We need the left-hand drive wheel unit for our 4 kg round robot vacuum, for new robots and as a spare, about 200,000 a year. It should screw in and plug in as one piece. The wheel has to follow rugs and sills: pushed fully up it still stands at least 20 mm below the chassis floor, then has at least 25 mm of travel down, pressing with 4 to 15 N all the way. It carries 18 N, and people will lift the robot by one wheel, which pulls 40 N. On carpet it needs 0.15 N m at 0.3 m/s, from 14.4 V and within 4 W. A jammed wheel puts 1.2 N m on it until the main board cuts the current. We want travel readings in steps of 1 mm or finer, no whine, and no hair in the works.

Room is 155 mm long, 90 mm wide with wires and 65 mm above the chassis floor, at 250 g or less. Five 5 mm posts take 2.9 mm tapping screws. From the inboard front post (top 16.1 mm above the floor), the others are: 18 mm outboard, same height; 60.2 back, 44.8 outboard, top at 8.3; 67.8 back, 14.5 inboard, top at 5.6; 123.8 back, 29 outboard, top at 7.8. A hole for a 4 mm locating peg lies 9.9 mm back and 6 mm inboard of that first post. The unit also holds our drop switch (19.8 x 6.4 mm, holes 9.5 mm apart, trips 8.7 mm from the hole line) and works it at full drop. The main board has a two-wire PWM motor output, 3.3 V for sensors, two pulse inputs and an eight-way latching connector at 2 mm pitch.

Aim for under 5 dollars, assembled. We're an ordinary appliance maker: toolroom, machining, presswork, moulding and casting shops nearby, catalogue suppliers for the rest, and a manual line.

---

## What the wheel asks for

- Carpet drag is 0.15 N m / 0.035 m = 4.3 N at the tread of a 70 mm wheel. At 0.3 m/s that wheel turns at 82 rpm.
- Two wheels at the 15 N limit press with 30 N. That leaves some of the robot's 39 N on its castor.
- Lifting by one wheel pulls the suspension against its lower stop with 40 N. This is the worst load on the pivot.
- A jam puts 1.2 N m on the wheel, and each gear sees its share by ratio. This sizes the teeth.

## Layout within 65 mm of height

| Choice | Alternative | Why it loses | Chosen |
|---|---|---|---|
| Suspension | Vertical slide | Its guides would have to slide freely right beside the wheel, in the hair; a pivot can sit 82 mm away from it | Trailing arm |
| Motor place | Fixed, on the pivot axis | Four meshes span 63 mm at most and cannot reach an axle 82 mm away without an idler | Motor rides on the arm |
| Wheel | 80 mm | With the tread at the same height, the arch rises to about 63 mm and leaves only 2 mm of the 65 | 70 mm |
| Reduction | Three stages | At 3.9:1 the last wheel needs 39 teeth, and the gear case comes at least 2 mm nearer the floor | Four stages |
| Travel sensing | Magnet disc on the wheel | 28 counts a turn are 7.9 mm each | Same disc on the motor |
| Axle bearings | Ball bearings | Loads and speed are low, and the price aim rules them out | Oiled sintered bushes |

The arm is 82 mm long and swings from 25° to 3° below level. Travel is 82 x (sin 25° − sin 3°) = 30.4 mm. Fully up, the tread is 22.9 mm below the chassis floor.

## Keeping the wheel on the floor

A torsion spring round the pivot would need 2 mm wire and take some of the eye's 22 mm length, which keeps the arm square. An extension spring uses free room under the roof: 1.3 mm wire, 8.2 mm coil, 68.1 mm free.

| Position | Pull | Lever about pivot | Force on floor from spring |
|---|---|---|---|
| Dropped | 21 N | 14.6 mm | 21 x 14.6 / 74.3 = 4.1 N |
| Up | 38 N | 26.1 mm | 38 x 26.1 / 81.9 = 12.1 N |

The arm's own weight adds about 0.9 N, so the floor sees 5 to 13 N at a standstill.

The drive's own pull shifts the force on the floor. At full drop the tread is 69.7 mm below the pivot, so 4.3 N of pull adds 4.3 x 69.7 / 74.3 = 4 N going forward and takes 4 N away in reverse. The wheel then slips before it reaches the full carpet pull. Before release the spring's layout must change, so that at a standstill the floor sees at least 4 + 4 = 8 N dropped and at most 15 − 2.1 = 12.9 N up. That loads the drop stop, and perhaps the ABS anchors, more. Another coil alone won't do it: from dropped to up the spring's moment about the pivot may grow only (12.9 − 0.9) x 81.9 / ((8 − 0.9) x 74.3) = 1.9 times, and its lever alone grows 26.1 / 14.6 = 1.8 times. The places of the peg and the post have to be worked out together with the coil, in the room under the roof, and the model doesn't have this yet.

The spring pulls 21 mm outboard of the eye's middle and skews the arm. A shoe on the fender's edge stands 0.9 mm proud of the tyre's side, so it touches the arch before the tyre does.

## Lifted by one wheel

A horn over the eye meets two buttresses in the housing, on average 17.3 mm above the pivot. The stop force is (40 x 74.3 + 21 x 14.6) / 17.3 = 190 N. Spread over about 46 mm², that is 4 MPa of contact pressure in ABS. Bending of the buttresses and the horn is still to be worked out.

The pivot pin steps from 5 to 4 mm. Each end of the moulded eye can then have a straight 3 mm land, with draft between them. A pad and a roof rib carry the load from the outboard pin seat into the housing.

## Motor and gears

The motor is a bought brushed type, 28.8 mm across, rated 6,750 rpm unloaded and 29 mN m at stall on 15 V. The gears give 3 x 3.27 x 2.14 x 2.8 = 58.8:1.

- **Stall at the wheel:** 0.029 x 58.8 x 0.7 = 1.19 N m at 15 V, or 1.15 N m at 14.4 V. A higher ratio would soon pass the 1.2 N m limit.
- **Running:** the motor gives 0.15 / (58.8 x 0.7) = 3.6 mN m, 13% of its stall torque. The wheel turns at 96 rpm, which is 0.35 m/s.

The first mesh runs fastest, so it is helical. Module grows from 0.5 to 0.9 toward the wheel, and the last mesh is 7.1 mm wide. If one tooth tip takes the whole stall load, the three plastic pinions see about 55 to 61 MPa at the root. Acetal yields near 65 MPa, but damp plain nylon near 45 MPa, which is less than the 55 MPa in the second gear's pinion, so a jam could strip it. The second gear is therefore moulded in the output gear's PA6-GF30, which keeps about 100 MPa when damp; its glass may wear the acetal gears, so it needs a life test. That leaves the acetal pinions as the weakest teeth, with up to 61 MPa against 65. This is too thin for an estimate, so both acetal pinions and the gears they drive must be made wider before release.

Unlike plastics run on each other. The compound gears turn on 2.5 mm needle rollers, pressed into the arm and loosely held in the cover.

## Wheel, bearings and hair

The wheel is carried from the gearbox side only. With 18 N on the tyre, the main bush takes 18 x 25.4 / 18.1 = 25 N, or 25 / (5 x 8) = 0.6 MPa. The output gear is pressed on a hexagon, so it has no free turn on the axle.

A round skirt on the arm overlaps a ring on the hub by 2.6 mm, with a 1.4 mm gap. This makes a labyrinth without a rubbing seal.

## Pieces at 200,000 a year

| Piece | Material | Process and what it asks |
|---|---|---|
| Housing | ABS | Injection moulded; windows under the hooks, one slide for the outboard pivot boss |
| Arm, gear cover | ABS | Injection moulded; all bores to size, so no machining |
| Hub | ABS | Moulded round the axle's knurl |
| Tyre | TPE | Moulded onto the hub |
| Hub cap | ABS | Injection moulded; snaps in |
| First gear | Acetal | Moulded, helical teeth then hobbed on the bore |
| Second, third gear | PA6-GF30, acetal | Moulded, wheel and pinion in one |
| Output gear | PA6-GF30 | Moulded with its hexagon |
| Motor pinion | Brass C360 | Turned, then hobbed |
| Axle, pivot pin | Stainless steel 304 | Cold headed and knurled; the axle is also grooved and ground |
| Spring | Spring steel | Coiled, with two loops |
| Encoder board | FR4 | Etched, placed and reflowed |

Bought in are the motor, magnet disc, bushes, needle rollers, washer, clip, screws, connectors and lead.

## Sensing and wiring

A 14-pole disc on the motor's rear shaft passes two Hall latches. That gives 28 x 58.8 = 1,646 counts a wheel turn, or 0.13 mm each. The board is soldered to the motor's tags. Six wires about 90 mm long run to the eight-way plug: two for the motor, two for sensor supply and two for pulses.

## Assembly and service

1. Press the main bush and gear pins into the arm. Fit the motor and screw it from inside the gear case.
2. Pass the wheel's axle through its bush. Add the washer, output gear and clip.
3. Fit the third, first and second gears in that order, because they overlap. Grease them.
4. Lay the spring on its peg and screw the cover down; its ear shuts the loop in.
5. Bring the arm into the housing, press the pivot pin home and draw the spring's rear loop over its post. Plug the lead in.

The wheel is not made to come off. The whole unit is the spare.

## Check against the brief

| Target | Verdict |
|---|---|
| 20 mm below floor; 25 mm travel | Met: 22.9 and 30.4 mm |
| 4 to 15 N on the floor | Met at a standstill by calculation: 5 N dropped, 13 N up. Missed while driving: under 4 N in reverse at full drop, and 13 + 4.3 x 39.3 / 81.9 = 15.1 N going forward with the wheel up |
| 18 N carried | To be tested: 0.6 MPa in the main bush, but the spring holds only 13 N, and the fender's upper stop takes the other 5 N |
| 40 N lift | To be tested; 190 N at the stop |
| 0.3 m/s at 0.15 N m | Met by calculation: 0.35 m/s, at an assumed 70% gear efficiency |
| 4 W | To be tested; about 0.2 A x 14.4 V = 2.9 W expected |
| 1.2 N m jam | To be tested: 55 MPa against about 100 in the second gear's glass-filled nylon when damp, but a thin tooth margin in the acetal pinions, up to 61 MPa against 65 |
| 1 mm steps | Met: 0.13 mm; backlash adds about 0.5 mm on reversal |
| No whine; no hair in gears | To be tested |
| 155 x 90 x 65 mm | Met: 140 x 80 x 57 mm, with wires and with the wheel up |
| 250 g | About 205 g estimated; to be weighed |
| Posts, peg hole, connector | Met as drawn: 5.6 mm seats for the 5 mm posts at the five given places, a 4 mm peg, and an eight-way latching plug at 2 mm pitch, whose series you still have to name |
| Drop switch | Fits: pins 9.5 mm apart, and 20 mm between the hooks for its 19.8; working it is to be tested, as it is pressed only 0.6 mm past its trip point, and play in the pivot takes some of that. The tolerances from stop to switch must be added up first, and the finger moved if they use up the 0.6 mm |
| 5 dollars | Not costed: quotes for parts and assembly have yet to be obtained and added up; bushes, a brushed motor and bores moulded to size serve it |

Also still open:

- The spring loads ABS for the unit's whole life, at an estimated 9 to 11 MPa at its two anchors. Both need thicker roots, sized for the spring's new layout, and then a creep test.
- The axle's two bush seats can lie 0.25 mm off each other, and only the bushes' play takes that up, with nothing to spare. The seats need closer limits, or the bushes more play. Whether the axle still turns freely must be checked with the seats that far off.

design.py (build123d, millimetres) builds the pieces and their assembly, and ends with product, the parts list, where each made piece names the folder of its shop programs. Its other words: bodies: what moves as one, the first standing still; joins: how the copies of a body hold; joints: a tree, each at 0 in the pose drawn; stops: copies that meet at the end of a range; couples: gears, screws, belts and cables; springs: their two ends; cables: drawn only; order: each copy with the way it comes from, and how far; show: about six seconds of the product at work; stands: false if it is held, hung or bolted down; mounted: what a wall, door or bench holds; hosted: borne by the machine named in part_of; part_of: the larger machine; carries: the load of its use; yearly: how many are made in a year; spec: the ratings, loads, sizes and flows of such a product; lead: screwed in along its way; drives: what moves each axis; tolerances: datums, sizes and fits that matter, by piece. Part 1 of 2:

FILE: design.py
"""Drive wheel module of a robot vacuum, left hand: a housing, a sprung gearbox arm with its motor and encoder, and the wheel."""
import functools
import math

from build123d import *


# The housing's frame: x forward from the pivot, y outboard from the inner wall, z up from the rim.
# The arm's frame: x from the pivot to the wheel, y up, z outboard (the same as the housing's y).

WALL = 1.6
DRAFT = 1
FINE_DRAFT = 0.6  # ribs, bosses and clips
SHUT_OFF = 3  # round windows, where the halves of the mould meet
LEAD_IN = 0.3
ROOT_R = 0.5  # inside corners of the mouldings

# Axes
PIVOT_Z = 16.4
ARM_L = 82
DROP = 25  # the arm's angle below level, wheel fully dropped
SWING = 22
MOTOR_X = 24.5
TILT = 39

# Housing: wheel arch
ARCH_C = (-82, 11.5)
ARCH_R = 41.6
ARCH_REAR_Z = 21  # the arch rises from a flat rear wall
ARCH_STEP = (-57, 47.5)
ARCH_BLENDS = (3, 4)  # into the step, and over it
ARCH_W = 30.5
CREASE_Z = 36.5
CREASE_LEAN = 4
ARCH_EDGE_R = 2.4
# Housing: gearbox pocket
POCKET_X = (-106, -8)
POCKET_Y = (23.2, 47.3)
POCKET_H = 48
POCKET_REAR_R = 25
POCKET_FRONT_R = 8
POCKET_EDGE_R = 3
POCKET_WIDE = (-23.5, 19.2)  # the front of the pocket reaches further inboard
FACET_X = -37
FACET_ANGLE = 6
BEVEL = 3
RIM_STEP = (18, 28, 1.5)  # the rim rises on the outboard side: from y, to y, by
# Housing: nose and motor deck
NOSE_X = (-25, 8.7)
NOSE_Y = (1.8, 29.7)
NOSE_Z = (11, 44.8)
NOSE_R = 22
NOSE_EDGE_R = 2.2
NOSE_STEP_X = (-8, -4.5)  # where the rim steps up under the nose, inboard and outboard
DECK_X = (-47.5, -2.6)
DECK_Y = -3.4
DECK_Z = (38.7, 40.8)
DECK_STEP_X = -26
MOTOR_ARCH = (-24.3, 13, 19)  # x, z and radius of the opening in which the motor swings
PIVOT_D = (5, 4)  # outboard and inboard: the pin steps down, so that the arm's eye can be moulded with a straight land at each end
PIVOT_STEP_Y = 22.4
PIVOT_Y = (-1.5, 33.5)
PIVOT_L = 34  # its tip stops on the floor of the inboard seat
PIVOT_BOSS_D = 9
INNER_BOSS_D = 9.6
PIVOT_SEAT_PLAY = 0.02
PIVOT_SEAT_BAND = [-0.05, 0.025]  # of the outboard seat: the knurl bites in the widest, and the shank passes the narrowest
PIVOT_KNURL = (5.05, 6)  # mean diameter and length of a fine diamond knurl, whose crests, at 5.15, bed into the outboard seat; drawn plain
DRIFT_HOLE = 2.5  # in the floor of the inboard seat, for driving the pin out
PEG = (2.9, 1, 4, 3.8)  # x, y, diameter and length of the peg that locates the module in the chassis
# Housing: mounting lugs for 2.9 mm tapping screws, each over a chassis post (x, y, direction to its wall, z from, z to)
LUG_D = 8.4
LUG_SEAT_D = 5.6
LUG_FLOOR = 2.2
LUG_HOLE = 3.2
NOSE_LUGS = [(12.8, y, 180, NOSE_Z[0], 18.3) for y in (7, 25)]
REAR_LUG = (-111, 36, 0, RIM_STEP[2], 10)
INNER_LUG = (-55, -7.5, 90, 0, 7.8)
OUTER_LUG = (-47.4, 51.8, -90, RIM_STEP[2], 10.5)
ALL_LUGS = (*NOSE_LUGS, REAR_LUG, INNER_LUG, OUTER_LUG)
GUIDE_RIB = (-97.6, 2.6, 50.6, 39.2)  # x, width, y of its crest, height
FRONT_RIB = (36, -4.4, 12)  # on the front wall of the pocket: y, x of its crest, top
# Housing: windows (x from, x to, y from, y to), clips and the seat of the host's wheel-drop switch
SPRING_WINDOW = (-101.1, -89.6, 30.4, 44)
SILL_WINDOW = (-104, -100.6, 31, 43.4)  # the rear of the same opening, over its flat sill
SILL_Z = 34.6
FINGER_WINDOW = (-33, -12.9, 11.6, 19)
ROOF_CLIP_WINDOW = (-55.4, -48.9, 30.2, 40.2)
NOSE_CLIP_WINDOW = (-11.6, 3.6, 20, 26)
CLIP_T = 1.3
ROOF_CLIP = (33.8, 50.4, 4.5)  # y, z and outer radius
ROOF_CLIP_FOOT = POCKET_H - 2
NOSE_CLIP = (-5.8, 45, 6.2)  # x, z and outer radius
NOSE_CLIP_FOOT = 33
NOSE_FIN = (-10, -8.6, 11.5, 19.2, 49.6)  # x from, x to, y from, y to, top
NOSE_RIB = [(-2.8, 40.4), (-1.8, 45), (-1, 45), (3.2, 36.2), (1.8, 36.6)]
NOSE_RIB_Y = (17.6, 19.4)
WIRE_TAB = [(-89, 45.6), (-96, 44.6), (-95.6, 51), (-94.8, 51.6), (-91.4, 51.6)]
WIRE_TAB_Y = (36.4, 38)
# The seat takes a subminiature lever microswitch, with its hinge inboard and its lever toward the nose
SWITCH_L = 19.8
SWITCH_T = 6.4
SWITCH_PITCH = 9.5
SWITCH_PRESSED = 8.1  # from its holes to the arm's finger at full drop: it trips at 8.7, and its case ends at 7.3
SWITCH_X = -37.5
SWITCH_Y = 13.7
SWITCH_Z = 41.4  # it lies on two ribs
SWITCH_REST = (7.4, 1.2)  # their length and thickness
SWITCH_PINS_Y = [SWITCH_Y + way * SWITCH_PITCH / 2 for way in (-1, 1)]
SWITCH_PIN_D = 2.35  # at the deck; draft leaves 2.28 and less in the switch's holes of 2.35
SWITCH_TOP = 50.4
SWITCH_HOOK_W = 6.4
SWITCH_HOOKS_Y = [SWITCH_Y + way * (SWITCH_L / 2 + 0.2) for way in (-1, 1)]
HOOK_X = (SWITCH_X - SWITCH_HOOK_W / 2, SWITCH_X + SWITCH_HOOK_W / 2)
HOOK_FOOT = DECK_Z[0] - 2
HOOK_T = 1.5
HOOK_ROOM = 1  # between the inboard hook and the ribs that guard it
SWITCH_BARB = 0.7
BARB_Z = SWITCH_Z + SWITCH_T + 0.1
SWITCH_NOTCH = (-43.6, -33.2, 22.6, 27.8)  # frees the outboard hook from the pocket's wall
SWITCH_POSTS = [(-45.2, 4.2, 3.6, 48), (-26.8, 3.2, 4.4, 47)]  # x, y, width, top

# Spring: from a peg on the arm to the post in the rear window
SPRING_Y = 35.8
SPRING_WIRE = 1.3
SPRING_D = 8.2
SPRING_COILS = 41.75  # the loops stand at right angles
SPRING_FREE = 68.1  # between the wire's centres, wound without initial tension: 21 N dropped and 38 N up, which with the arm's weight is 5 to 13 N on the floor
SPRING_POST = (-100.6, -97, 3.6, 42.6)  # x from, x to, width, top
SPRING_TEE = (0.7, 1.3, 2)  # how far its head stands out, how thick and how long: the loop passes over it, and is then drawn under it
SPRING_KNEE = (-96.8, 33)  # the post is deepest here
SPRING_HEEL = 2  # behind the post, on the sill
SPRING_RIB_FOOT = [(-104.8, 5), (-101.6, 13)]  # it clears the gear case when the wheel is up
SPRING_SILL = [(-105, 13), (-99.5, 37), (-105, 37)]  # the rear wall thickens toward the window, and carries the post's pull to the side walls
SPRING_REAR_Z = 38.6
SPRING_PEG_AT = (17, 26.3)
SPRING_PEG_D = 3.6
SPRING_PILOT = (2.4, 2.6)  # the peg's tip, and its hole in an ear of the cover, which shuts the loop in
SPRING_LUG = [(17.4, 15.6), (16, 15.6), (15, 17.4), (15, 29.1), (20.2, 29.1), (20.2, 21.8), (25, 19)]  # its foot runs down the front of the case
SPRING_LUG_Z = (29.9, 34.9)  # it bears the lasting pull without the cover's ear
SPRING_LUG_ROOT_R = 2  # under the first coil
SPRING_EAR = (3.1, 2.2)  # radius and thickness

# Gear train, 58.8 : 1 (module, pinion teeth, wheel teeth, profile shift, helix angle)
STAGES = [(0.5, 12, 36, 0.3, 15), (0.5, 15, 49, 0.2, 0), (0.8, 14, 30, 0.2, 0), (0.9, 10, 28, 0.35, 0)]
PRESSURE_ANGLE = 20
BACKLASH = 0.12  # in each mesh
EFFICIENCY = 0.7
RUNNING_TORQUE = 0.15  # N m at the wheel, on carpet
ROOT_FILLET = (0.42, 0.3)  # modules up the flank, and along the root
GEAR_ANGLES = (-15, 38)  # from the motor to gear 1, and from gear 1 to gear 2
PINION_Z = (25.5, 30.5)
PINION_CHAMFER = 0.3
# Pinion and wheel of each compound gear. Faces that pass each other are 0.9 apart, which outlasts the end play and the tilt of both gears.
GEAR_Z = [((35, 39), (26, 30)), ((30.9, 36), (36, 39)), ((23.3, 31.3), (31.3, 35.1))]
OUTPUT_Z = (22.9, 30.4)
OUTPUT_HUB_Z = (24.35, 34.5)  # a long grip on the hexagon; the clip over it keeps the end bush in its seat
OUTPUT_HUB_D = (9.2, 7.6)  # in the wheel, and beside gear 3
GEAR_WEB = 1.8
GEAR_RIM = 2.7  # modules under the root
GATES = (4.2, 1.4)  # ring radius and diameter of the three gates on the web of a compound gear: their stubs stay in the dish, where nothing passes
OUTPUT_GATES = (7.2, 1.5)
STUB_DRAFT = 3
THRUST_RING = (4.6, 0.2)  # diameter and height, on the pinion's end and on the web of a compound gear
END_PLAY = 0.4
GEAR_PIN_D = 2.5
GEAR_PIN_L = 17.8  # a needle roller to DIN 5402-3, whose length is h13
GEAR_PIN_R = 0.2
PIN_ROOM = GEAR_PIN_L + 0.2  # between the floors of its two seats
GEAR_PIN_Z = (23.6, 23.6, 19.2)
GEAR_BORE = 2.6
GEAR_PIN_SEAT = 2.7  # in the cover, with room for where the arm holds the pin
PIN_POSITION = 0.18  # of the moulded seats, from the dowels
BUSH_POSITION = 0.2
PIN_SEAT_BAND = [-0.05, 0.015]  # both bands keep a press fit in seats that are moulded to size
BUSH_SEAT_BAND = [-0.04, 0.05]
PIN_VENT_D = 1.9  # under each seat in the arm
PIN_BOSS_D = 5.4

# Gearbox arm and its cover
FLOOR_Z = (22, 23.6)
SPLIT_Z = 37.5
COVER_Z = 41.5
CASE_WALL = 2
CASE_FOOT = 0.2  # draft makes the case this much wider at its floor than at the split
CASE_END_R = 18.3
CASE_FRONT = (29, 0, 15.2)
CASE_TOP_R = 15.4  # round gear 2
LOBE_BLEND = 2  # where the rear screw's lobe leaves the case
SUMP_Z = FLOOR_Z[1] - WALL  # the floor is sunk under the last mesh, for its wide teeth
SUMP_ROOM = 0.8  # round their tips
TONGUE_H = 1.1
TONGUE_PLAY = 0.08  # it keeps dust out; the dowels locate the cover
DOWELS = [(62, 17.1), (29, 17.1)]  # pegs of the cover, in a hole and a slot of the arm
DOWEL = (2.5, 3)  # diameter and length
DOWEL_HOLE = (2.6, 0.4)  # diameter, and how much longer the slot is
DOWEL_BOSS_D = 5
COVER_SCREWS = [(48.4, -12), (87.6, -16.8), (72, 15.8), (21, 16.5)]
WELL_R = 4.3
WELL_BORE = 6.4
SCREW_BOSS_D = 5.2
COVER_SCREW = (2.2, 9.5, 4.2, 1.8)  # thread, length, head diameter, head height
COVER_PILOT = 0.8 * COVER_SCREW[0]
COVER_HOLE = 2.5
COVER_EDGE_R = 0.6
COVER_PAD = (7.6, 1)
SKIRT_R = 20.5
SKIRT_Z = 16.8
FENDER_R = 38.2
FENDER_T = 1.7
FENDER_Z = 5
FENDER_ANGLES = (33, 205)
FENDER_BEAD_D = 2.6
SHOE_ANGLES = (58, 72)  # a shoe on the fender's edge bears on the arch when the spring skews the arm, and keeps the tyre off it
SHOE_Z = 3.6
SLEEVE_R = (15.4, 17.1)
SLEEVE_Z = 12
SLEEVE_RAMP_X = (24, 36)  # toward the pivot the sleeve is as deep as the yoke, which keeps the spring from skewing the arm
EYE_D = 9.4
EYE_Z = (4, 26.2)
EYE_PLAY = 0.15
EYE_LAND = 3
YOKE_Z = 6
EYE_RIB_T = 1.8
EYE_RIB_TOP = EYE_Z[1] - 0.7
EYE_WEB_X = 20  # where the webs from the eye have run into the gear case
FENDER_RIB_Y = (7.3, 8.7)  # from the motor's sleeve to the fender
# Drop stop: a horn over the eye meets two buttresses under the roof, one each side of the finger
STOP_X = -12.5
STOP_Z = (31.5, 36)  # they overlap between these heights
STOP_T = 2
STOP_YS = [(-2, 10.8), (20.1, 27.6)]
STOP_GUSSET_X = NOSE_X[0] + 1  # their gussets run into the rear wall of the nose
HORN_TOP = 2.6
HORN_WALL = 1.8
# A wall and a rib that carry the drop stop's load
STOP_PAD = [(-7, 11.4), (12, 11.4), (12, 50), (-11.4, 50), (-11.4, 41), (-9.3, 30), (-9.3, 22)]  # thickens the wall that holds the outboard seat of the pin, and laps the rib under the roof
ROOF_RIB = [(-9, 28), (-9.5, 41), (-11.7, 45), (-16, 47.2), (-46, 47.2), (-46, 45), (-24, 38.5), (-17, 37), (-15, 31)]  # carries that wall on under the pocket's roof
# The finger works the lever of the host's wheel-drop switch, which is no part of the module
FINGER_ROOT = [(11.3, 38.4), (11.5, 27), (10.4, 9.6), (14.2, 12), (14.2, 35)]
FINGER_PAD_Z = (43.4, 48.6)  # its flat face stands upright in the housing, over the lever's width
FINGER_Z = (13.2, 16.6)

# Wheel
WHEEL_D = 70
WHEEL_Z = (4.5, 20.5)
LUGS = 18
NOTCH = (2.8, 5.2, 7)  # depth, width at its floor, width at the tread
CROWN = 0.15
SHOULDER = 0.7
RIM_R = (26.2, 27.8, 30.6)  # bore, bed of the tyre, flanges
WEB_Z = (14, 15.6)
HUB_BOSS_D = 9.6
HUB_RIBS = 6
HUB_RIB_T = 1.2
SEAL_RING = (21.8, 23.6, 19.4)  # radii and top: with the arm's skirt, a labyrinth against hair
CAP_R = 25.7
CAP_EDGE_Z = WHEEL_Z[0] + WALL - 0.2  # its back falls away toward the edge, as draft for the slides
CAP_RING = (6.1, 6.9, 0.5)  # radii and depth of the groove in the cap
CAP_LEG = (11.5, 1.2, 7, 0.55)  # radius, thickness, width and barb
CAP_CATCH_Z = WEB_Z[1] + 0.15
WHEEL_PHASE = 5

# Axle and its bearings
AXLE_D = 5
AXLE_END_D = 4
AXLE_PLAY = (0.08, 0.1)  # in the main bush and in the end bush, whose bores are G7: together they let the cover's seat lie 0.25 off the arm's
AXLE_JOURNAL_D = AXLE_D - AXLE_PLAY[0]
AXLE_TIP_D = AXLE_END_D - AXLE_PLAY[1]
AXLE_Z = (7, 39.3)
AXLE_FLATS = 4.2  # across the hexagon that drives it
OUTPUT_FLATS = AXLE_FLATS - 0.04  # the gear is pressed on, until its lead-in meets the journal's cone
KNURL_D = 5.2  # a diamond knurl, which holds the hub against turning and pulling; drawn plain
AXLE_CHAMFER = 0.4
CLIP = (3.2, 7, 0.6)  # DIN 6799: groove, outside, thickness
MAIN_BUSH = (9, 8, 13, 2)  # outside, length, flange, flange thickness
MAIN_BUSH_Z = 17.8
END_BUSH = (8, 4)
END_BOSS_D = 10.8
SEAT_LAND = 2.9  # of its seat in the cover, without draft
SHIM = (10, 0.5)

# Motor, with the face of size 385
CAN_D = 28.8
CAN_L = 32
FLUX_RING = (30.4, 10.5, 27.5)  # diameter; from and to, behind the front face
MOTOR_BOSS = (10, 2)
MOTOR_REAR_BOSS = (8, 2.8)
SHAFT_D = 2.3
PINION_BORE = SHAFT_D - 0.02  # a press fit
DISC_BORE = SHAFT_D + 0.03  # bonded ferrite bears no press fit: the disc slides on, and is bonded
MOTOR_RATING = (15, 6750, 0.029)  # volts; at those, rpm unloaded and N m at stall
SUPPLY = 14.4
MOTOR_SCREW_PITCH = 16
MOTOR_SCREW = (2.5, 5, 5, 2.1)
MOTOR_SCREW_PAD = (5.6, 24.2)  # diameter and top: the screw goes 2.8 into the motor's 3.4 of thread
MOTOR_SCREW_HOLE = 2.9
TAG_R = 13
TAG = (3.4, 0.5, 8)  # width, thickness, length
TAG_SHOULDER = (5, 0.6)  # width and height: it holds the board clear of the can
EARTH_PIN = (13.5, 127, 0.8)  # radius, angle on the board, diameter

# Encoder
BOARD_R = 16.4
BOARD_T = 1.6
BOARD_TAB = (28.4, -14.6, 7.8)  # its end, and its two edges
BOARD_ANGLE = 165
BOARD_HOLE = 8.4
TAG_ANGLE = BOARD_ANGLE - 90
TAG_SLOT = (4.2, 0.7)
EARTH_HOLE = 1
DISC = (20, 3, 7.4, 1.6)  # diameter, thickness, hub diameter, hub height
DISC_GAP = 2  # over the board: 0.9 over the Hall latches, which outlasts the rotor's 0.5 of end play
HEADER_AT = (25.3, -3.4)
HEADER = (5, 15.9, 6.6)  # JST PH, six ways, upright
HEADER_FLOOR = 1.8
HEADER_PITCH = 2
BOARD_PLUG = (3.4, 12.8, 6.8)
HOST_PLUG = (20.6, 8, 4.6)  # eight ways, with a latch
HOST_PITCH = 2
HOST_PLUG_AT = (58, -39.5, -6)  # x, y and its turn on the floor
WIRE_D = 1
WIRE_BEND = 3

MOUNT_SCREW = (2.9, 9.5, 5.5, 2.4)


def seat(diameter):
    """The hole in ABS that holds a steel or bronze part of this diameter by a press fit."""
    return round(0.991 * diameter, 2)


def tan(degrees):
    return math.tan(math.radians(degrees))


def polar(radius, degrees, about=(0, 0)):
    return about[0] + radius * math.cos(math.radians(degrees)), about[1] + radius * math.sin(math.radians(degrees))


def bearing(a, b):
    return math.degrees(math.atan2(b[1] - a[1], b[0] - a[0]))


def pitch_radius(module, teeth, helix=0):
    return module * teeth / 2 / math.cos(math.radians(helix))


CENTRES = [pitch_radius(m, pinion + wheel, helix) for m, pinion, wheel, _, helix in STAGES]
MOTOR_AT = (MOTOR_X, 0)
WHEEL_AT = (ARM_L, 0)
GEAR_AT = [polar(CENTRES[0], GEAR_ANGLES[0], MOTOR_AT)]
GEAR_AT.append(polar(CENTRES[1], GEAR_ANGLES[1], GEAR_AT[0]))
LAST_SPAN = math.dist(GEAR_AT[1], WHEEL_AT)
LAST_BEND = math.degrees(math.acos((CENTRES[2] ** 2 + LAST_SPAN ** 2 - CENTRES[3] ** 2) / (2 * CENTRES[2] * LAST_SPAN)))
GEAR_AT.append(polar(CENTRES[2], bearing(GEAR_AT[1], WHEEL_AT) - LAST_BEND, GEAR_AT[1]))
RATIO = math.prod(wheel / pinion for _, pinion, wheel, _, _ in STAGES)
STALL_TORQUE = MOTOR_RATING[2] * RATIO * EFFICIENCY  # at the wheel, at the motor's rated voltage
PEAK_TORQUE = STALL_TORQUE * SUPPLY / MOTOR_RATING[0]
WHEEL_SPEED = 6 * MOTOR_RATING[1] / RATIO * (PEAK_TORQUE - RUNNING_TORQUE) / STALL_TORQUE  # degrees a second while running
GEAR_WEB_Z = [((z0 + z1 - GEAR_WEB) / 2, (z0 + z1 + GEAR_WEB) / 2) for _, (z0, z1) in GEAR_Z]
OUTPUT_WEB_Z = ((sum(OUTPUT_Z) - GEAR_WEB) / 2, (sum(OUTPUT_Z) + GEAR_WEB) / 2)
GEAR_SPAN = [(min(*pinion, *web) - THRUST_RING[1], max(*pinion, *web) + THRUST_RING[1]) for (pinion, _), web in zip(GEAR_Z, GEAR_WEB_Z)]
PIN_BOSSES = [(min(FLOOR_Z[0], z - 1), z, span[0] - END_PLAY / 2) for z, span in zip(GEAR_PIN_Z, GEAR_SPAN)]  # foot, floor of the seat, top
TONGUE_Z = SPLIT_Z + TONGUE_H
CEILING_Z = COVER_Z - WALL
FENDER_FOOT = polar(FENDER_R - 1, FENDER_ANGLES[1], WHEEL_AT)
BOARD_Z = FLOOR_Z[0] - CAN_L - TAG_SHOULDER[1]
DISC_Z = BOARD_Z - BOARD_T - DISC_GAP
SHAFT_REAR_Z = DISC_Z - DISC[1] - DISC[3] - 0.2
GROOVE_Z = (OUTPUT_HUB_Z[1] + 0.05, OUTPUT_HUB_Z[1] + 0.1 + CLIP[2])
FLATS_Z = (OUTPUT_HUB_Z[0] + LEAD_IN, GROOVE_Z[0])
AXLE_CONE = (AXLE_JOURNAL_D - AXLE_FLATS) / 2  # at each end of the hexagon
KNURL_SECTION = [(KNURL_D / 2 - AXLE_CHAMFER, AXLE_Z[0]), (KNURL_D / 2, AXLE_Z[0] + AXLE_CHAMFER), (KNURL_D / 2, WEB_Z[1])]
WHEEL_MID = sum(WHEEL_Z) / 2
BELOW = -10  # the housing's bays are built down past the rim, and cut off there

ARM_FRAME = Plane((0, 0, PIVOT_Z), x_dir=(-math.cos(math.radians(DROP)), 0, -math.sin(math.radians(DROP))), z_dir=(0, 1, 0)).location
PIVOT_AXIS = Pos(0, 0, PIVOT_Z) * Rot(-90, 0, 0)
WHEEL_UP = polar(ARM_L, 180 + DROP - SWING, (0, PIVOT_Z))


# Shapes that several pieces use

def drafted(outline, z0, z1, angle=FINE_DRAFT):
    """A prism of the outline at z0 that narrows toward z1 (it widens, if the angle is negative)."""
    pull = Plane((0, 0, z0), z_dir=(0, 0, math.copysign(1, z1 - z0)))
    prisms = []
    for face in outline.faces():
        with BuildPart() as prism:
            extrude(Pos(0, 0, z0) * face, abs(z1 - z0), dir=pull.z_dir)
            draft([f for f in prism.faces() if abs(f.normal_at().Z) < 1e-6], pull, angle)
        prisms.append(prism.solid())
    return Part(prisms)


def outline(points, radii=None):
    """A polygon; radii rounds the corners with those numbers."""
    with BuildSketch() as sketch:
        with BuildLine():
            Polyline(*points, close=True)
        make_face()
        for corner, radius in (radii or {}).items():
            fillet(sketch.vertices().sort_by_distance((*points[corner], 0))[0], radius)
    return sketch.sketch


def rectangle(x0, x1, y0, y1, radius=0):
    return outline([(x0, y0), (x1, y0), (x1, y1), (x0, y1)], dict.fromkeys(range(4), radius) if radius else None)


def discs(diameter, *centres):
    with BuildSketch() as sketch:
        with Locations(*centres):
            Circle(diameter / 2)
    return sketch.sketch


def belt(*circles):
    """What a belt round these circles (x, y, radius), taken anticlockwise, encloses."""
    pairs = list(zip(circles, circles[1:] + circles[:1]))
    normals = [bearing(a, b) - math.degrees(math.acos((a[2] - b[2]) / math.dist(a[:2], b[:2]))) for a, b in pairs]
    with BuildSketch() as sketch:
        with BuildLine():
            for (a, b), leave, arrive in zip(pairs, normals, normals[-1:] + normals[:-1]):
                CenterArc(a[:2], a[2], arrive, (leave - arrive) % 360)
                Line(polar(a[2], leave, a), polar(b[2], leave, b))
        make_face()
    return sketch.sketch


def sector(centre, inner, outer, start, end):
    with BuildSketch() as sketch:
        with BuildLine():
            CenterArc(centre, outer, start, end - start)
            CenterArc(centre, inner, start, end - start)
            Line(polar(inner, start, centre), polar(outer, start, centre))
            Line(polar(inner, end, centre), polar(outer, end, centre))
        make_face()
    return sketch.sketch


def along_y(side, y0, y1):
    """A side outline (x, z), from y0 to y1."""
    with BuildPart() as prism:
        with BuildSketch(Plane.XZ.offset(-y0)):
            add(side)
        extrude(amount=y0 - y1)
    return prism.part


def along_x(section, x0, x1):
    """A section (y, z), from x0 to x1."""
    with BuildPart() as prism:
        with BuildSketch(Plane.YZ.offset(x0)):
            add(section)
        extrude(amount=x1 - x0)
    return prism.part


def turned(points, at=(0, 0), radii=None):
    """A section (radius, z), revolved about an upright axis."""
    with BuildPart() as body:
        with BuildSketch(Plane.XZ):
            add(outline(points, radii))
        revolve(axis=Axis.Z)
    return Pos(*at) * body.solid()


def hollow(outline, mouth, floor):
    """A drafted pocket, rounded where its walls meet its floor."""
    with BuildPart() as pocket:
        add(drafted(outline, mouth, floor))
        fillet(pocket.edges().group_by(Axis.Z)[-(floor > mouth)], ROOT_R)
    return pocket.part


def bore(diameter, mouth, end, at=(0, 0), both=False):
    """A hole from its mouth to its end, with a lead-in at the mouth, or at both ends."""
    r, way = diameter / 2, math.copysign(LEAD_IN, end - mouth)
    far = [(r, end - way), (r + LEAD_IN, end)] if both else [(r, end)]
    return turned([(0, mouth), (r + LEAD_IN, mouth), (r, mouth + way), *far, (0, end)], at)


def cored(diameter, mouth, end, at=(0, 0)):
    """A moulded hole with draft, of this diameter half way down, with a lead-in."""
    r, way, lean = diameter / 2, math.copysign(LEAD_IN, end - mouth), abs(end - mouth) / 2 * tan(FINE_DRAFT)
    return turned([(0, mouth), (r + lean + LEAD_IN, mouth), (r + lean, mouth + way), (r - lean, end), (0, end)], at)


def ring_wall(inner, outer, root, tip, at=(0, 0)):
    """A round wall with draft on both faces."""
    lean = abs(tip - root) * tan(DRAFT)
    return turned([(inner, root), (outer, root), (outer - lean, tip), (inner + lean, tip)], at)


def inset(sketch, by):
    return Sketch([Face(sketch.face().outer_wire().offset_2d(-by, kind=Kind.INTERSECTION))]) if by else sketch


def walls_across(y0, y1, height):
    """A section between two drafted walls that stand at y0 and y1 on the rim."""
    return outline([(y0 + BELOW * tan(DRAFT), BELOW), (y1 - BELOW * tan(DRAFT), BELOW), (y1 - height * tan(DRAFT), height), (y0 + height * tan(DRAFT), height)])


def side_edges(part, above):
    """The edges round the two side walls of a bay, without those of its open bottom."""
    sides = [f for f in part.faces() if f.geom_type == GeomType.PLANE and abs(f.normal_at().Y) > 0.9]
    edges = [e for f in sides for e in f.edges()]
    return ShapeList(e for e in edges if sum(e.is_same(other) for other in edges) == 1 and e.center().Z > above)


# Housing: five bays, each built once as its outside and once, a wall smaller, as its room

@functools.cache
def arch_bay(wall):
    rear = (ARCH_C[0] - math.sqrt(ARCH_R ** 2 - (ARCH_REAR_Z - ARCH_C[1]) ** 2), ARCH_REAR_Z)
    front = (ARCH_C[0] + math.sqrt(ARCH_R ** 2 - (ARCH_STEP[1] - ARCH_C[1]) ** 2), ARCH_STEP[1])
    foot = (ARCH_STEP[0] + 16, ARCH_STEP[1] - 16)
    top = ARCH_C[1] + ARCH_R + 1
    crease = CREASE_Z * tan(DRAFT)
    with BuildSketch() as side:
        with BuildLine():
            RadiusArc(rear, front, ARCH_R)
            Polyline(front, ARCH_STEP, foot, (foot[0], BELOW), (rear[0] - (rear[1] - BELOW) * tan(DRAFT), BELOW), rear)
        make_face()
        for corner, radius in zip((front, ARCH_STEP), ARCH_BLENDS):
            fillet(side.vertices().sort_by_distance((*corner, 0))[0], radius)
    section = outline([(BELOW * tan(DRAFT), BELOW), (ARCH_W - BELOW * tan(DRAFT), BELOW), (ARCH_W - top * tan(DRAFT), top + 2),
                       (crease + (top - CREASE_Z) * tan(CREASE_LEAN), top + 2), (crease, CREASE_Z)])
    with BuildPart() as bay:
        add(along_y(inset(side.sketch, wall), -5, ARCH_W + 5))
        add(along_x(inset(section, wall), -130, 0), mode=Mode.INTERSECT)
        fillet([e for e in side_edges(bay.part, 0) if e.center().Z > 25 or e.center().X < ARCH_C[0]], ARCH_EDGE_R - wall)
    return bay.part


@functools.cache
def pocket_bay(wall):
    (rear, front), (inner, outer) = POCKET_X, POCKET_Y
    lean, low = POCKET_H * tan(DRAFT), BELOW * tan(DRAFT)
    side = outline([(rear + low, BELOW), (front - low, BELOW), (front - lean, POCKET_H), (rear + lean, POCKET_H)], {2: POCKET_FRONT_R, 3: POCKET_REAR_R})
    plan = outline([(rear - 5, inner), (POCKET_WIDE[0] - lean, inner), (POCKET_WIDE[0] - lean, POCKET_WIDE[1]), (front + 5, POCKET_WIDE[1]),
                    (front + 5, outer - (front + 5 - FACET_X) * tan(FACET_ANGLE)), (FACET_X, outer), (rear - 5, outer)])
    bevel = rectangle(rear - 10, POCKET_WIDE[0] + wall, 0, inner + lean + wall, 0.5 + wall)
    with BuildPart() as bay:
        add(along_y(inset(side, wall), 0, outer + 5))
        add(Pos(0, 0, -2) * drafted(inset(plan, wall), 0, POCKET_H + 5, DRAFT), mode=Mode.INTERSECT)
        fillet([e for e in side_edges(bay.part, 0) if e.center().Y > ARCH_W], POCKET_EDGE_R - wall)
        add(drafted(bevel, POCKET_H - BEVEL - wall * tan(22.5), POCKET_H + 1, -45) & along_y(rectangle(ARCH_STEP[0] - wall, 0, 0, 60), 0, outer), mode=Mode.SUBTRACT)
    return bay.part


@functools.cache
def nose_bay(wall):
    (rear, front), top = NOSE_X, NOSE_Z[1]
    lean, low = top * tan(DRAFT), BELOW * tan(DRAFT)
    side = outline([(rear - lean + low, BELOW), (front - low, BELOW), (front - lean, top), (rear, top)], {2: NOSE_R})
    with BuildPart() as bay:
        add(along_y(inset(side, wall), -5, 40))
        add(along_x(inset(walls_across(*NOSE_Y, 60), wall), -40, 20), mode=Mode.INTERSECT)
        fillet([e for e in side_edges(bay.part, 0) if e.center().X > rear + wall + 1], NOSE_EDGE_R - wall)
    return bay.part


@functools.cache
def deck_bay(wall):
    (rear, front), (low, high) = DECK_X, DECK_Z
    side = outline([(rear + BELOW * tan(DRAFT), BELOW), (front - BELOW * tan(DRAFT), BELOW), (front - high * tan(DRAFT), high),
                    (DECK_STEP_X + high - low, high), (DECK_STEP_X, low), (rear + low * tan(DRAFT), low)])
    with BuildPart() as bay:
        add(along_y(inset(side, wall), -10, 40))
        add(along_x(inset(walls_across(DECK_Y, NOSE_Y[1] - 1, 60), wall), -60, 20), mode=Mode.INTERSECT)
        if not wall:
            fillet([e for e in side_edges(bay.part, 0) if e.center().Y < 0], 1)
    return bay.part


@functools.cache
def step_bay(wall):
    """Joins the foot of the arch to the deck."""
    return drafted(rectangle(DECK_X[0] - 5 + wall, DECK_X[0] + 7 - wall, 0.2 + wall, NOSE_Y[1] - wall), BELOW, DECK_Z[0] - wall, DRAFT)


BAYS = (arch_bay, pocket_bay, nose_bay, deck_bay, step_bay)


@functools.cache
def under_rim():
    """All that lies below the housing's rim, which steps up outboard and under the nose."""
    start, end, rise = RIM_STEP
    step = outline([(NOSE_STEP_X[0], -9), (22, -9), (22, 36), (NOSE_STEP_X[1], 36), (NOSE_STEP_X[1], 16), (NOSE_STEP_X[0], 12)])
    with BuildPart() as under:
        add(along_x(outline([(-40, -30), (80, -30), (80, rise), (end, rise), (start, 0), (-40, 0)]), -150, 50))
        add(drafted(step, NOSE_Z[0], -1, -4))
    return under.part


def motor_opening():
    x, z, r = MOTOR_ARCH
    return along_y(belt((x, z, r), (x, z - 25, r + 25 * tan(SHUT_OFF))), DECK_Y - 4, NOSE_Y[0] + 4)


def lug_outline(lug, reach=9):
    with BuildSketch() as sketch:
        with Locations(Location((lug[0], lug[1]), lug[2])):
            Circle(LUG_D / 2)
            Rectangle(reach, LUG_D, align=(Align.MIN, Align.CENTER))
    return sketch.sketch


def lug_seat(lug):
    """The pocket under a lug, for the chassis post; the long inner lug is cored toward its wall."""
    reach = -lug[1] - LUG_SEAT_D / 2 - 0.2 if lug is INNER_LUG else 0
    pocket = belt((*lug[:2], LUG_SEAT_D / 2), (*polar(reach, lug[2], lug), LUG_SEAT_D / 2)) if reach else discs(LUG_SEAT_D, lug[:2])
    return drafted(pocket, lug[3] - 0.5, lug[4] - LUG_FLOOR, DRAFT)


def window(limits, low, top=60):
    """Narrows upward: the core comes through it."""
    return drafted(rectangle(*limits), low, top, SHUT_OFF)


def cavity_windows():
    """These widen upward."""
    return [drafted(rectangle(*limits), low, 60, -SHUT_OFF) for limits, low in ((FINGER_WINDOW, 34), (SWITCH_NOTCH, DECK_Z[0]), (SILL_WINDOW, SILL_Z))]


def roof_clip():
    """A hook over its window in the roof."""
    y, z, r = ROOF_CLIP
    with BuildSketch() as section:
        add(sector((y, z), r - CLIP_T, r, 25, 180))
        add(outline([(y - r - 0.1, POCKET_H - 1), (y - r + CLIP_T - 0.1, POCKET_H - 1), (y - r + CLIP_T, z), (y - r, z)]))
    return along_x(section.sketch, -70, -30) & window((*ROOF_CLIP_WINDOW[:2], 20, 50), ROOF_CLIP_FOOT)


def nose_clip():
    """A hook from the front of the pocket over its window in the nose, with a flared tip."""
    x, z, r = NOSE_CLIP
    with BuildSketch() as side:
        add(sector((x, z), r - CLIP_T, r, 15, 175))
        add(outline([polar(r - CLIP_T, 15, (x, z)), (x + r - 0.6, z - 1.2), (x + r + 1.8, z - 1.4), (x + r + 2, z - 0.2), (x + r + 0.4, z), polar(r, 15, (x, z))]))
    return along_y(side.sketch, 10, 30) & window((-20, 10, *NOSE_CLIP_WINDOW[2:]), NOSE_CLIP_FOOT)


def across_hook(y, way, points):
    """A section (toward the switch, z) over the width of the snap hook at y."""
    return along_x(outline([(y + way * u, z) for u, z in points]), -50, -20) & window((*HOOK_X, -10, 40), HOOK_FOOT)


def switch_hooks():
    low, top = DECK_Z[0] - 1, SWITCH_TOP
    points = [(0, low), (0.12, BARB_Z), (SWITCH_BARB, BARB_Z), (SWITCH_BARB, BARB_Z + 0.5), (-0.4, top), (0.3 - HOOK_T, top), (-HOOK_T, low)]
    return [across_hook(y, way, points) for y, way in zip(SWITCH_HOOKS_Y, (1, -1))]


def under_barbs():
    points = [(-0.02, HOOK_FOOT), (2.2, HOOK_FOOT), (1.6, BARB_Z), (-0.02, BARB_Z)]
    return [across_hook(y, way, points) for y, way in zip(SWITCH_HOOKS_Y, (1, -1))]


def switch_pin(y):
    r, foot = SWITCH_PIN_D / 2, DECK_Z[0] - 0.5
    tip = r - (SWITCH_TOP - foot) * tan(FINE_DRAFT)
    return turned([(0, foot), (r, foot), (tip, SWITCH_TOP), (0, SWITCH_TOP)], (SWITCH_X, y), radii={2: 0.8})


def spring_sill():
    return (along_y(outline(SPRING_SILL), *POCKET_Y) & pocket_bay(WALL / 2)) - arch_bay(WALL)


def spring_post():
    """A post with a tee head on the sill of its window, on a rib that runs down the wall. Its front slopes, to lead the loop on."""
    (x0, x1, width, top), (out, thick, length) = SPRING_POST, SPRING_TEE
    side = outline([*SPRING_RIB_FOOT, (SPRING_KNEE[0] - 0.3, 27), SPRING_KNEE, (x1 + 0.1, SPRING_REAR_Z - 1), (x0 + 0.6 + length, top),
                    (x0 + 0.2, top), (x0, SPRING_REAR_Z - 1), (x0 - SPRING_HEEL, SILL_Z - 0.2), (SPRING_RIB_FOOT[0][0], 25)])
    tee = outline([(SPRING_Y + way * y, z) for way, corners in ((1, 1), (-1, -1)) for y, z in [(width / 2 + out, top - thick), (width / 2 + out, top - out), (width / 2, top)][::corners]])
    with BuildPart() as post:
        add(along_y(side, 20, 50) & drafted(rectangle(-110, -90, SPRING_Y - width / 2, SPRING_Y + width / 2), top, 0))
        add(along_x(tee, x0 + 0.4, x0 + 0.4 + length))
    return post.part


def drop_stops():
    """Each is a wall with a gusset behind it; its face follows the draft of the arm's horn."""
    low, back, roof = STOP_Z[0], STOP_X - STOP_T, NOSE_Z[1] - WALL / 2
    face = lambda y: (STOP_X + max(FLOOR_Z[0] - y, 0) * tan(FINE_DRAFT), y)
    (a0, a1), (b0, b1) = STOP_YS
    inner = outline([face(a0), face(a1), (STOP_GUSSET_X, a1), (STOP_GUSSET_X, a1 - WALL), (back, a1 - WALL), (back, a0)])
    outer = outline([face(b0), face(b1), (back, b1), (back, b0 + WALL), (STOP_GUSSET_X, b0 + WALL), (STOP_GUSSET_X, b0)])
    slope = along_y(outline([(back - 0.5, low), (STOP_GUSSET_X - 1, roof - 2), (STOP_GUSSET_X - 1, POCKET_H), (STOP_X + 1, POCKET_H), (STOP_X + 1, low)]), -10, 40)
    return [drafted(plan, low, POCKET_H, -FINE_DRAFT) & slope & (nose_bay(WALL / 2) + bay(WALL / 2)) for plan, bay in ((inner, deck_bay), (outer, pocket_bay))]


def nose_stiffeners():
    """They tie the outboard seat of the pin to the drop stop and the pocket."""
    face, wall = EYE_Z[1] + 0.5, NOSE_Y[1] - 1.2
    pad = nose_bay(WALL / 2) & along_y(outline(STOP_PAD), 0, ARCH_W) & drafted(rectangle(-20, 20, face, 40), NOSE_Z[0], NOSE_Z[1], -FINE_DRAFT)
    rib = along_y(outline(ROOF_RIB), 0, ARCH_W) & drafted(rectangle(-60, 0, face + 0.1, wall + 0.2), POCKET_H, NOSE_Z[0])
    return [pad, rib]


def pivot_hole():
    """Both seats of the pivot pin, in line; the inboard one has a lead-in and a floor."""
    r, tip = ((d + PIVOT_SEAT_PLAY) / 2 for d in PIVOT_D)
    mouth, floor, end = PIVOT_Y[1], PIVOT_Y[1] - PIVOT_L, PIVOT_Y[0] - 0.5
    step = NOSE_Y[0] + WALL + PIVOT_Z * tan(DRAFT) - LEAD_IN
    return PIVOT_AXIS * turned([(0, mouth), (r + LEAD_IN, mouth), (r, mouth - LEAD_IN), (r, step + r - tip), (tip, step), (tip, floor), (DRIFT_HOLE / 2, floor), (DRIFT_HOLE / 2, end), (0, end)])


@functools.cache
def make_housing():
    with BuildPart() as housing:
        for bay in BAYS:
            add(bay(0))
        # mounting lugs, guide ribs and pivot bosses
        for lug in ALL_LUGS:
            ear = drafted(lug_outline(lug), lug[3] - 1, lug[4], DRAFT).solid()
            add(ear.fillet(ROOT_R, ear.edges().group_by(Axis.Z)[-1]))
        x, width, crest, height = GUIDE_RIB
        add(drafted(rectangle(x - width / 2, x + width / 2, POCKET_Y[1] - 3, crest, 0.7), 0, height))
        y, crest, height = FRONT_RIB
        add(drafted(rectangle(POCKET_X[1] - 3, crest, y - WALL / 2, y + WALL / 2, 0.4), 0, height))
        add(PIVOT_AXIS * drafted(discs(PIVOT_BOSS_D, (0, 0)), NOSE_Y[1] - 1, PIVOT_Y[1], DRAFT))
        inner_boss = along_y(belt((0, PIVOT_Z, INNER_BOSS_D / 2), (0, PIVOT_Z - 12, INNER_BOSS_D / 2 + 0.3)), DECK_Y, NOSE_Y[0] + 1)
        add(inner_boss & along_x(walls_across(PIVOT_Y[0] - PIVOT_Z * tan(DRAFT), 10, 30), -10, 10))
        # rooms, motor opening and rim
        for bay in BAYS:
            add(bay(WALL), mode=Mode.SUBTRACT)
        add(motor_opening(), mode=Mode.SUBTRACT)
        add(under_rim(), mode=Mode.SUBTRACT)
        add(drafted(discs(PEG[2], PEG[:2]), NOSE_Z[0], NOSE_Z[0] - PEG[3], DRAFT))
        for lug in ALL_LUGS:
            add(lug_seat(lug), mode=Mode.SUBTRACT)
            add(drafted(discs(LUG_HOLE, lug[:2]), lug[4] - LUG_FLOOR - 0.1, lug[4] + 0.1, -FINE_DRAFT), mode=Mode.SUBTRACT)
        for stiffener in (*nose_stiffeners(), *drop_stops(), spring_sill()):
            add(stiffener)
        add(pivot_hole(), mode=Mode.SUBTRACT)
        # the rib in the crown of the arch stops the arm's fender when the wheel is fully up
        add(drafted(rectangle(WHEEL_UP[0] - 0.8, WHEEL_UP[0] + 0.8, FLOOR_Z[0] - 4, FLOOR_Z[1] + 3), ARCH_C[1] + ARCH_R - 1, WHEEL_UP[1] + FENDER_R))
        # windows
        add([window(SPRING_WINDOW, 27), window(ROOF_CLIP_WINDOW, ROOF_CLIP_FOOT), window(NOSE_CLIP_WINDOW, NOSE_CLIP_FOOT)], mode=Mode.SUBTRACT)
        add(cavity_windows(), mode=Mode.SUBTRACT)
        add(under_barbs(), mode=Mode.SUBTRACT)
        # wire clips, with the posts and fins that keep the wires under them, and the spring's post
        add(roof_clip())
        add(drafted(rectangle(ROOF_CLIP_WINDOW[0] + 0.6, ROOF_CLIP_WINDOW[1] - 0.6, ROOF_CLIP_WINDOW[3] + 0.3, ROOF_CLIP_WINDOW[3] + 0.3 + CLIP_T), POCKET_H - 1, ROOF_CLIP[1] - 0.3))
        add(nose_clip())
        add(drafted(rectangle(*NOSE_FIN[:4]), NOSE_Z[1] - WALL, NOSE_FIN[4]))
        add(along_y(outline(NOSE_RIB), 10, 25) & drafted(rectangle(-10, 10, *NOSE_RIB_Y), 35, 50))
        add(along_y(outline(WIRE_TAB), 30, 45) & drafted(rectangle(-100, -80, *WIRE_TAB_Y), 44, 55))
        add(spring_post())
        # seat of the wheel-drop switch: two pins on their rests, two snap hooks, ribs behind the inboard hook, and two posts
        deck, (length, thick) = DECK_Z[0] - 0.5, SWITCH_REST
        for y in SWITCH_PINS_Y:
            add(drafted(rectangle(SWITCH_X - length / 2, SWITCH_X + length / 2, y - thick / 2, y + thick / 2), deck, SWITCH_Z))
            add(switch_pin(y))
        add(switch_hooks())
        for x in (HOOK_X[0] + 1.3, HOOK_X[1] - 1.3):
            add(drafted(rectangle(x - 0.6, x + 0.6, DECK_Y + 1.8, SWITCH_HOOKS_Y[0] - HOOK_T - HOOK_ROOM), deck, SWITCH_TOP - 1))
        for x, y, width, top in SWITCH_POSTS:
            add(drafted(rectangle(x - width / 2, x + width / 2, y - WALL / 2, y + WALL / 2), deck, top))
    return housing.part


def pivot_section():
    (r, tip), knurl, length = (d / 2 for d in PIVOT_D), PIVOT_KNURL[0] / 2, PIVOT_L
    step = length - (PIVOT_Y[1] - PIVOT_STEP_Y)
    return [(0, 0), (tip - 0.5, 0), (tip, 0.5), (tip, step - 2 * (r - tip)), (r, step), (r, length - PIVOT_KNURL[1] - LEAD_IN), (knurl, length - PIVOT_KNURL[1]),
            (knurl, length - LEAD_IN), (knurl - LEAD_IN, length), (0, length)]


def make_pivot_pin():
    with BuildPart() as pin:
        add(turned(pivot_section()))
    return pin.part


# Gearbox arm and cover

@functools.cache
def case_outline(less):
    """The outline of the gear case, less so much all round."""
    smaller = lambda x, y, r: (x, y, r - less)
    end, front = smaller(*WHEEL_AT, CASE_END_R), smaller(*CASE_FRONT)
    wells = [smaller(*at, WELL_R) for at in COVER_SCREWS]
    with BuildSketch() as sketch:
        add(belt(end, front))
        add(belt(wells[2], smaller(*GEAR_AT[1], CASE_TOP_R), wells[3], smaller(*CASE_FRONT[:2], CASE_FRONT[2] - 0.1)))
        add(discs(2 * wells[1][2], wells[1][:2]))
        if less <= 0:
            fillet([v for v in sketch.vertices() if math.isclose(math.dist((v.X, v.Y), COVER_SCREWS[1]), wells[1][2], abs_tol=1e-4)
                    and v.X < COVER_SCREWS[1][0] + wells[1][2] - 1e-4], LOBE_BLEND + less)
    return sketch.sketch


def on_arm(x, z):
    """A point of the housing's side view, in the arm's frame at full drop."""
    return tuple((ARM_FRAME.inverse() * Pos(x, 0, z)).position)[:2]


def yoke_outline(less):
    return belt((0, 0, EYE_D / 2 - less), (*MOTOR_AT, SLEEVE_R[1] - less))


def web_outline(less):
    """From the eye to the gear case, on the outboard side of the floor."""
    return belt((0, 0, EYE_D / 2 - less), (*CASE_FRONT[:2], CASE_FRONT[2] - less))


def horn_outline():
    """The arm's half of the drop stop: its rear face lies on the buttresses at full drop."""
    face = lambda z: (STOP_X + (z - STOP_Z[0]) * tan(FINE_DRAFT), z)
    corners = [face(PIVOT_Z - 3), face(STOP_Z[1]), (STOP_X + HORN_TOP, STOP_Z[1]), polar(EYE_D / 2 - 0.3, 40, (0, PIVOT_Z)), (0, PIVOT_Z - 3)]
    return outline([on_arm(*corner) for corner in corners], {1: ROOT_R, 2: 1})


def horn_walls():
    horn = horn_outline()
    return horn - inset(horn, HORN_WALL)


def finger_outline():
    pad = [on_arm(SWITCH_X + SWITCH_PRESSED, z) for z in FINGER_PAD_Z]
    return outline([*FINGER_ROOT, *pad, on_arm(SWITCH_X + SWITCH_PRESSED + 1.6, FINGER_PAD_Z[1])], {0: 3, 4: 2, 5: 1, 6: 0.7, 7: 0.7})


def sump_outline(more):
    return belt(*[(*at, gear_radii(*teeth)[2] + SUMP_ROOM + more) for at, teeth in ((WHEEL_AT, wheel_of(3)), (GEAR_AT[2], pinion_of(3)))])


def spring_lug():
    """With the peg for the spring's front loop."""
    (low, top), r, pilot, tip = SPRING_LUG_Z, SPRING_PEG_D / 2, SPRING_PILOT[0] / 2, SPLIT_Z + SPRING_EAR[1] - 0.2
    with BuildPart() as lug:
        add(drafted(outline(SPRING_LUG, {3: 1.8, 4: 2.6, 5: SPRING_LUG_ROOT_R}) - case_outline(CASE_WALL / 2 + 0.3), low, top))
        add(turned([(0, top), (r, top), (r - 0.03, SPLIT_Z - 0.1), (pilot, SPLIT_Z - 0.1), (pilot, tip - LEAD_IN), (pilot - LEAD_IN, tip), (0, tip)], SPRING_PEG_AT))
    return lug.part


def fender_shoe():
    """It carries the fender's wall on past the side of the tyre; its edges are chamfered, to slide."""
    with BuildPart() as shoe:
        add(drafted(sector(WHEEL_AT, FENDER_R - FENDER_T, FENDER_R, *SHOE_ANGLES), FLOOR_Z[1], SHOE_Z))
        chamfer(shoe.edges().group_by(Axis.Z)[0], LEAD_IN)
    return shoe.part


def dowel_hole(at, longer):
    """A hole or slot with a lead-in, cored on down its boss."""
    r, floor = DOWEL_HOLE[0] / 2, TONGUE_Z - DOWEL[1]
    shape = belt(*[(at[0] + way * longer / 2, at[1], r) for way in (-1, 1)]) if longer else discs(2 * r, at)
    with BuildPart() as hole:
        with BuildSketch(Plane.XY.offset(floor)):
            add(shape)
        extrude(amount=DOWEL[1] - LEAD_IN)
        add(drafted(shape, TONGUE_Z - LEAD_IN, TONGUE_Z, -45))
        add(drafted(discs(DOWEL[0] - 0.2, at), floor, FLOOR_Z[1] + 2))
    return hole.part

def eye_bore():
    """A straight land at each end, and draft between them."""
    (r, tip), (z0, z1) = ((d + EYE_PLAY) / 2 for d in PIVOT_D), EYE_Z
    low, high = z0 + EYE_LAND, z1 - EYE_LAND
    lean = (high - low) * tan(FINE_DRAFT)
    return turned([(0, z0), (tip + LEAD_IN, z0), (tip, z0 + LEAD_IN), (tip, low), (r - lean, low + 0.5), (r, high), (r, z1 - LEAD_IN), (r + LEAD_IN, z1), (0, z1)])


def pin_vent(at, foot, top):
    return drafted(discs(PIN_VENT_D, at), foot, top, -FINE_DRAFT)


@functools.cache
def make_arm():
    low, floor = FLOOR_Z
    start, end = FENDER_ANGLES
    bead = polar(FENDER_R - 0.1, start + 2, WHEEL_AT)
    with BuildPart() as arm:
        # floor, with the shield over the hub, the fender's side, the web to the pivot and the horn's
        with BuildSketch(Plane.XY.offset(low)):
            add(case_outline(-CASE_FOOT))
            add(discs(2 * SKIRT_R, WHEEL_AT))
            add(yoke_outline(0))
            add(rectangle(MOTOR_X, FENDER_FOOT[0] + 1, -SLEEVE_R[1], 0))
            add(horn_outline())
        extrude(amount=floor - low)
        add(drafted(sector(WHEEL_AT, SKIRT_R - 2, FENDER_R, start, end) + discs(FENDER_BEAD_D, bead), floor, low))
        # gear case, with its tongue, its sump, and the bosses for the cover's screws and dowels
        add(drafted(case_outline(-CASE_FOOT), floor, SPLIT_Z, 0.8))
        add(drafted(case_outline(CASE_WALL / 2 + TONGUE_PLAY) - discs(2 * WELL_R + 0.3, *COVER_SCREWS), SPLIT_Z, TONGUE_Z))
        add(hollow(case_outline(CASE_WALL), TONGUE_Z, floor), mode=Mode.SUBTRACT)
        add(drafted(sump_outline(WALL), low, SUMP_Z - WALL, DRAFT))
        add(drafted(sump_outline(0), floor, SUMP_Z, DRAFT), mode=Mode.SUBTRACT)
        add(drafted(discs(SCREW_BOSS_D, *COVER_SCREWS), SPLIT_Z, floor, -FINE_DRAFT))
        for at in COVER_SCREWS:
            add(cored(COVER_PILOT, SPLIT_Z, floor + 2, at), mode=Mode.SUBTRACT)
        add(drafted(discs(DOWEL_BOSS_D, *DOWELS), TONGUE_Z, floor, -FINE_DRAFT))
        add([dowel_hole(at, longer) for at, longer in zip(DOWELS, (0, DOWEL_HOLE[1]))], mode=Mode.SUBTRACT)
        add(spring_lug())
        # wheel side: fender with its bead and shoe, skirt, motor sleeve, ribs and finger
        add(drafted(sector(WHEEL_AT, FENDER_R - FENDER_T, FENDER_R, start, end) + discs(FENDER_BEAD_D, bead), floor, FENDER_Z))
        add(fender_shoe())
        add(ring_wall(SKIRT_R - WALL, SKIRT_R, low, SKIRT_Z, WHEEL_AT))
        ramp = outline([(SLEEVE_RAMP_X[0], 0), (ARM_L, 0), (ARM_L, SLEEVE_Z), (SLEEVE_RAMP_X[1], SLEEVE_Z), (SLEEVE_RAMP_X[0], YOKE_Z)])
        add(ring_wall(*SLEEVE_R, low, YOKE_Z, MOTOR_AT) - along_y(ramp, -FENDER_R, FENDER_R))
        add(drafted(rectangle(MOTOR_X + 14.2, ARM_L - FENDER_R + 1.8, *FENDER_RIB_Y), low, SLEEVE_Z + 1))
        add(drafted(rectangle(MOTOR_X + 4, FENDER_FOOT[0], -SLEEVE_R[1] + 0.1, -SLEEVE_R[1] + 0.1 + WALL), low, SLEEVE_Z + 0.2))
        add(drafted((yoke_outline(0.2) - yoke_outline(0.2 + WALL)) & rectangle(-1, MOTOR_X / 2, -SLEEVE_R[1], SLEEVE_R[1]), low, YOKE_Z))
        finger = finger_outline()
        add(drafted(finger, FINGER_Z[1], FINGER_Z[0]))
        add(drafted(finger & yoke_outline(0.1), low, FINGER_Z[1]))
        # pivot eye, its webs, and the horn of the drop stop
        add(drafted(discs(EYE_D, (0, 0)), low, EYE_Z[0]))
        add(drafted(discs(EYE_D, (0, 0)), floor, EYE_Z[1]))
        add(drafted(rectangle(EYE_D / 2 - 1, CASE_FRONT[0] - CASE_FRONT[2] + 1, -EYE_RIB_T / 2, EYE_RIB_T / 2), floor, EYE_RIB_TOP))
        add(drafted((web_outline(0.2) - web_outline(0.2 + WALL) - case_outline(CASE_WALL / 2)) & rectangle(-1, EYE_WEB_X, -SLEEVE_R[1], SLEEVE_R[1]), floor, EYE_RIB_TOP))
        add(drafted(horn_walls() - yoke_outline(1), low, YOKE_Z))
        add(drafted(horn_walls() - web_outline(1), floor, EYE_RIB_TOP))
        add(eye_bore(), mode=Mode.SUBTRACT)
        # seats of the gear pins
        for at, (foot, z, top) in zip(GEAR_AT, PIN_BOSSES):
            add(drafted(discs(PIN_BOSS_D, at), floor if top > floor else SUMP_Z, top))
            if foot < low:
                add(drafted(discs(PIN_BOSS_D, at), SUMP_Z - WALL, foot))
            add([bore(seat(GEAR_PIN_D), top, z, at), pin_vent(at, foot, z)], mode=Mode.SUBTRACT)
        # seat of the axle's bush
        add(drafted(discs(MAIN_BUSH[2], WHEEL_AT), SUMP_Z, MAIN_BUSH_Z))
        add(drafted(discs(MAIN_BUSH[0] + 2 * WALL, WHEEL_AT), SUMP_Z, floor))
        add(bore(seat(MAIN_BUSH[0]), MAIN_BUSH_Z, floor, WHEEL_AT), mode=Mode.SUBTRACT)
        # motor face of size 385: a 10 mm boss and two M2.5 threads 16 mm apart
        add(bore(MOTOR_BOSS[0] + 0.1, low, floor, MOTOR_AT), mode=Mode.SUBTRACT)
        screws = [(MOTOR_X, way * MOTOR_SCREW_PITCH / 2) for way in (-1, 1)]
        add(drafted(discs(MOTOR_SCREW_PAD[0], *screws), floor, MOTOR_SCREW_PAD[1], DRAFT))
        with Locations(*[(*at, MOTOR_SCREW_PAD[1]) for at in screws]):
            Hole(MOTOR_SCREW_HOLE / 2, MOTOR_SCREW_PAD[1] - low)
    return arm.part


@functools.cache
def make_gear_cover():
    with BuildPart() as cover:
        add(drafted(case_outline(0), SPLIT_Z, COVER_Z, DRAFT))
        fillet(cover.edges().group_by(Axis.Z)[-1], COVER_EDGE_R)
        r, top = COVER_PAD[0] / 2, COVER_Z + COVER_PAD[1]
        add([turned([(0, COVER_Z), (r, COVER_Z), (r - 0.2, top), (0, top)], at, radii={2: COVER_EDGE_R}) for at in GEAR_AT])
        # ear over the spring's peg
        ear = belt((*SPRING_PEG_AT, SPRING_EAR[0]), (SPRING_PEG_AT[0] + 0.4, COVER_SCREWS[3][1] + 2, SPRING_EAR[0] - 0.2))
        add(drafted(ear, SPLIT_Z, SPLIT_Z + SPRING_EAR[1], DRAFT))
        add(bore(SPRING_PILOT[1], SPLIT_Z, SPLIT_Z + SPRING_EAR[1], SPRING_PEG_AT), mode=Mode.SUBTRACT)
        # hollow, with the rebate for the arm's tongue
        wells = discs(2 * WELL_R - 0.2, *COVER_SCREWS)
        add(hollow(case_outline(CASE_WALL) - wells, SPLIT_Z, CEILING_Z), mode=Mode.SUBTRACT)
        add(drafted(case_outline(CASE_WALL / 2) - wells, SPLIT_Z, TONGUE_Z + 0.2), mode=Mode.SUBTRACT)
        # dowels
        r, root = DOWEL[0] / 2, TONGUE_Z + 0.3
        add(drafted(discs(DOWEL_BOSS_D - 0.4, *DOWELS), CEILING_Z, root))
        add([turned([(0, root), (r, root), (r, root - DOWEL[1] + LEAD_IN), (r - LEAD_IN, root - DOWEL[1]), (0, root - DOWEL[1])], at) for at in DOWELS])
        # sunk screw seats
        add(drafted(discs(WELL_BORE, *COVER_SCREWS), COVER_Z, SPLIT_Z + WALL, 2), mode=Mode.SUBTRACT)
        with Locations(*[(*at, COVER_Z) for at in COVER_SCREWS]):
            Hole(COVER_HOLE / 2, COVER_Z - SPLIT_Z)
        # seats of the gear pins and of the axle's end bush
        for at, span, z in zip(GEAR_AT, GEAR_SPAN, GEAR_PIN_Z):
            tip = span[1] + END_PLAY / 2
            add(drafted(discs(PIN_BOSS_D, at), CEILING_Z, tip))
            pin_end = z + PIN_ROOM
            add(bore(GEAR_PIN_SEAT, tip, pin_end, at), mode=Mode.SUBTRACT)
            if pin_end < CEILING_Z:
                add(drafted(discs(GEAR_PIN_D - 0.7, at), pin_end, CEILING_Z + 1, DRAFT), mode=Mode.SUBTRACT)
        add(drafted(discs(END_BOSS_D, WHEEL_AT), CEILING_Z, CEILING_Z - END_BUSH[1]))
        r, mouth = seat(END_BUSH[0]) / 2, CEILING_Z - END_BUSH[1]
        add(turned([(0, mouth), (r + 0.45, mouth), (r + 0.15, mouth + LEAD_IN), (r + 0.13, CEILING_Z - SEAT_LAND - 0.15), (r, CEILING_Z - SEAT_LAND), (r, CEILING_Z), (0, CEILING_Z)], WHEEL_AT), mode=Mode.SUBTRACT)
    return cover.part
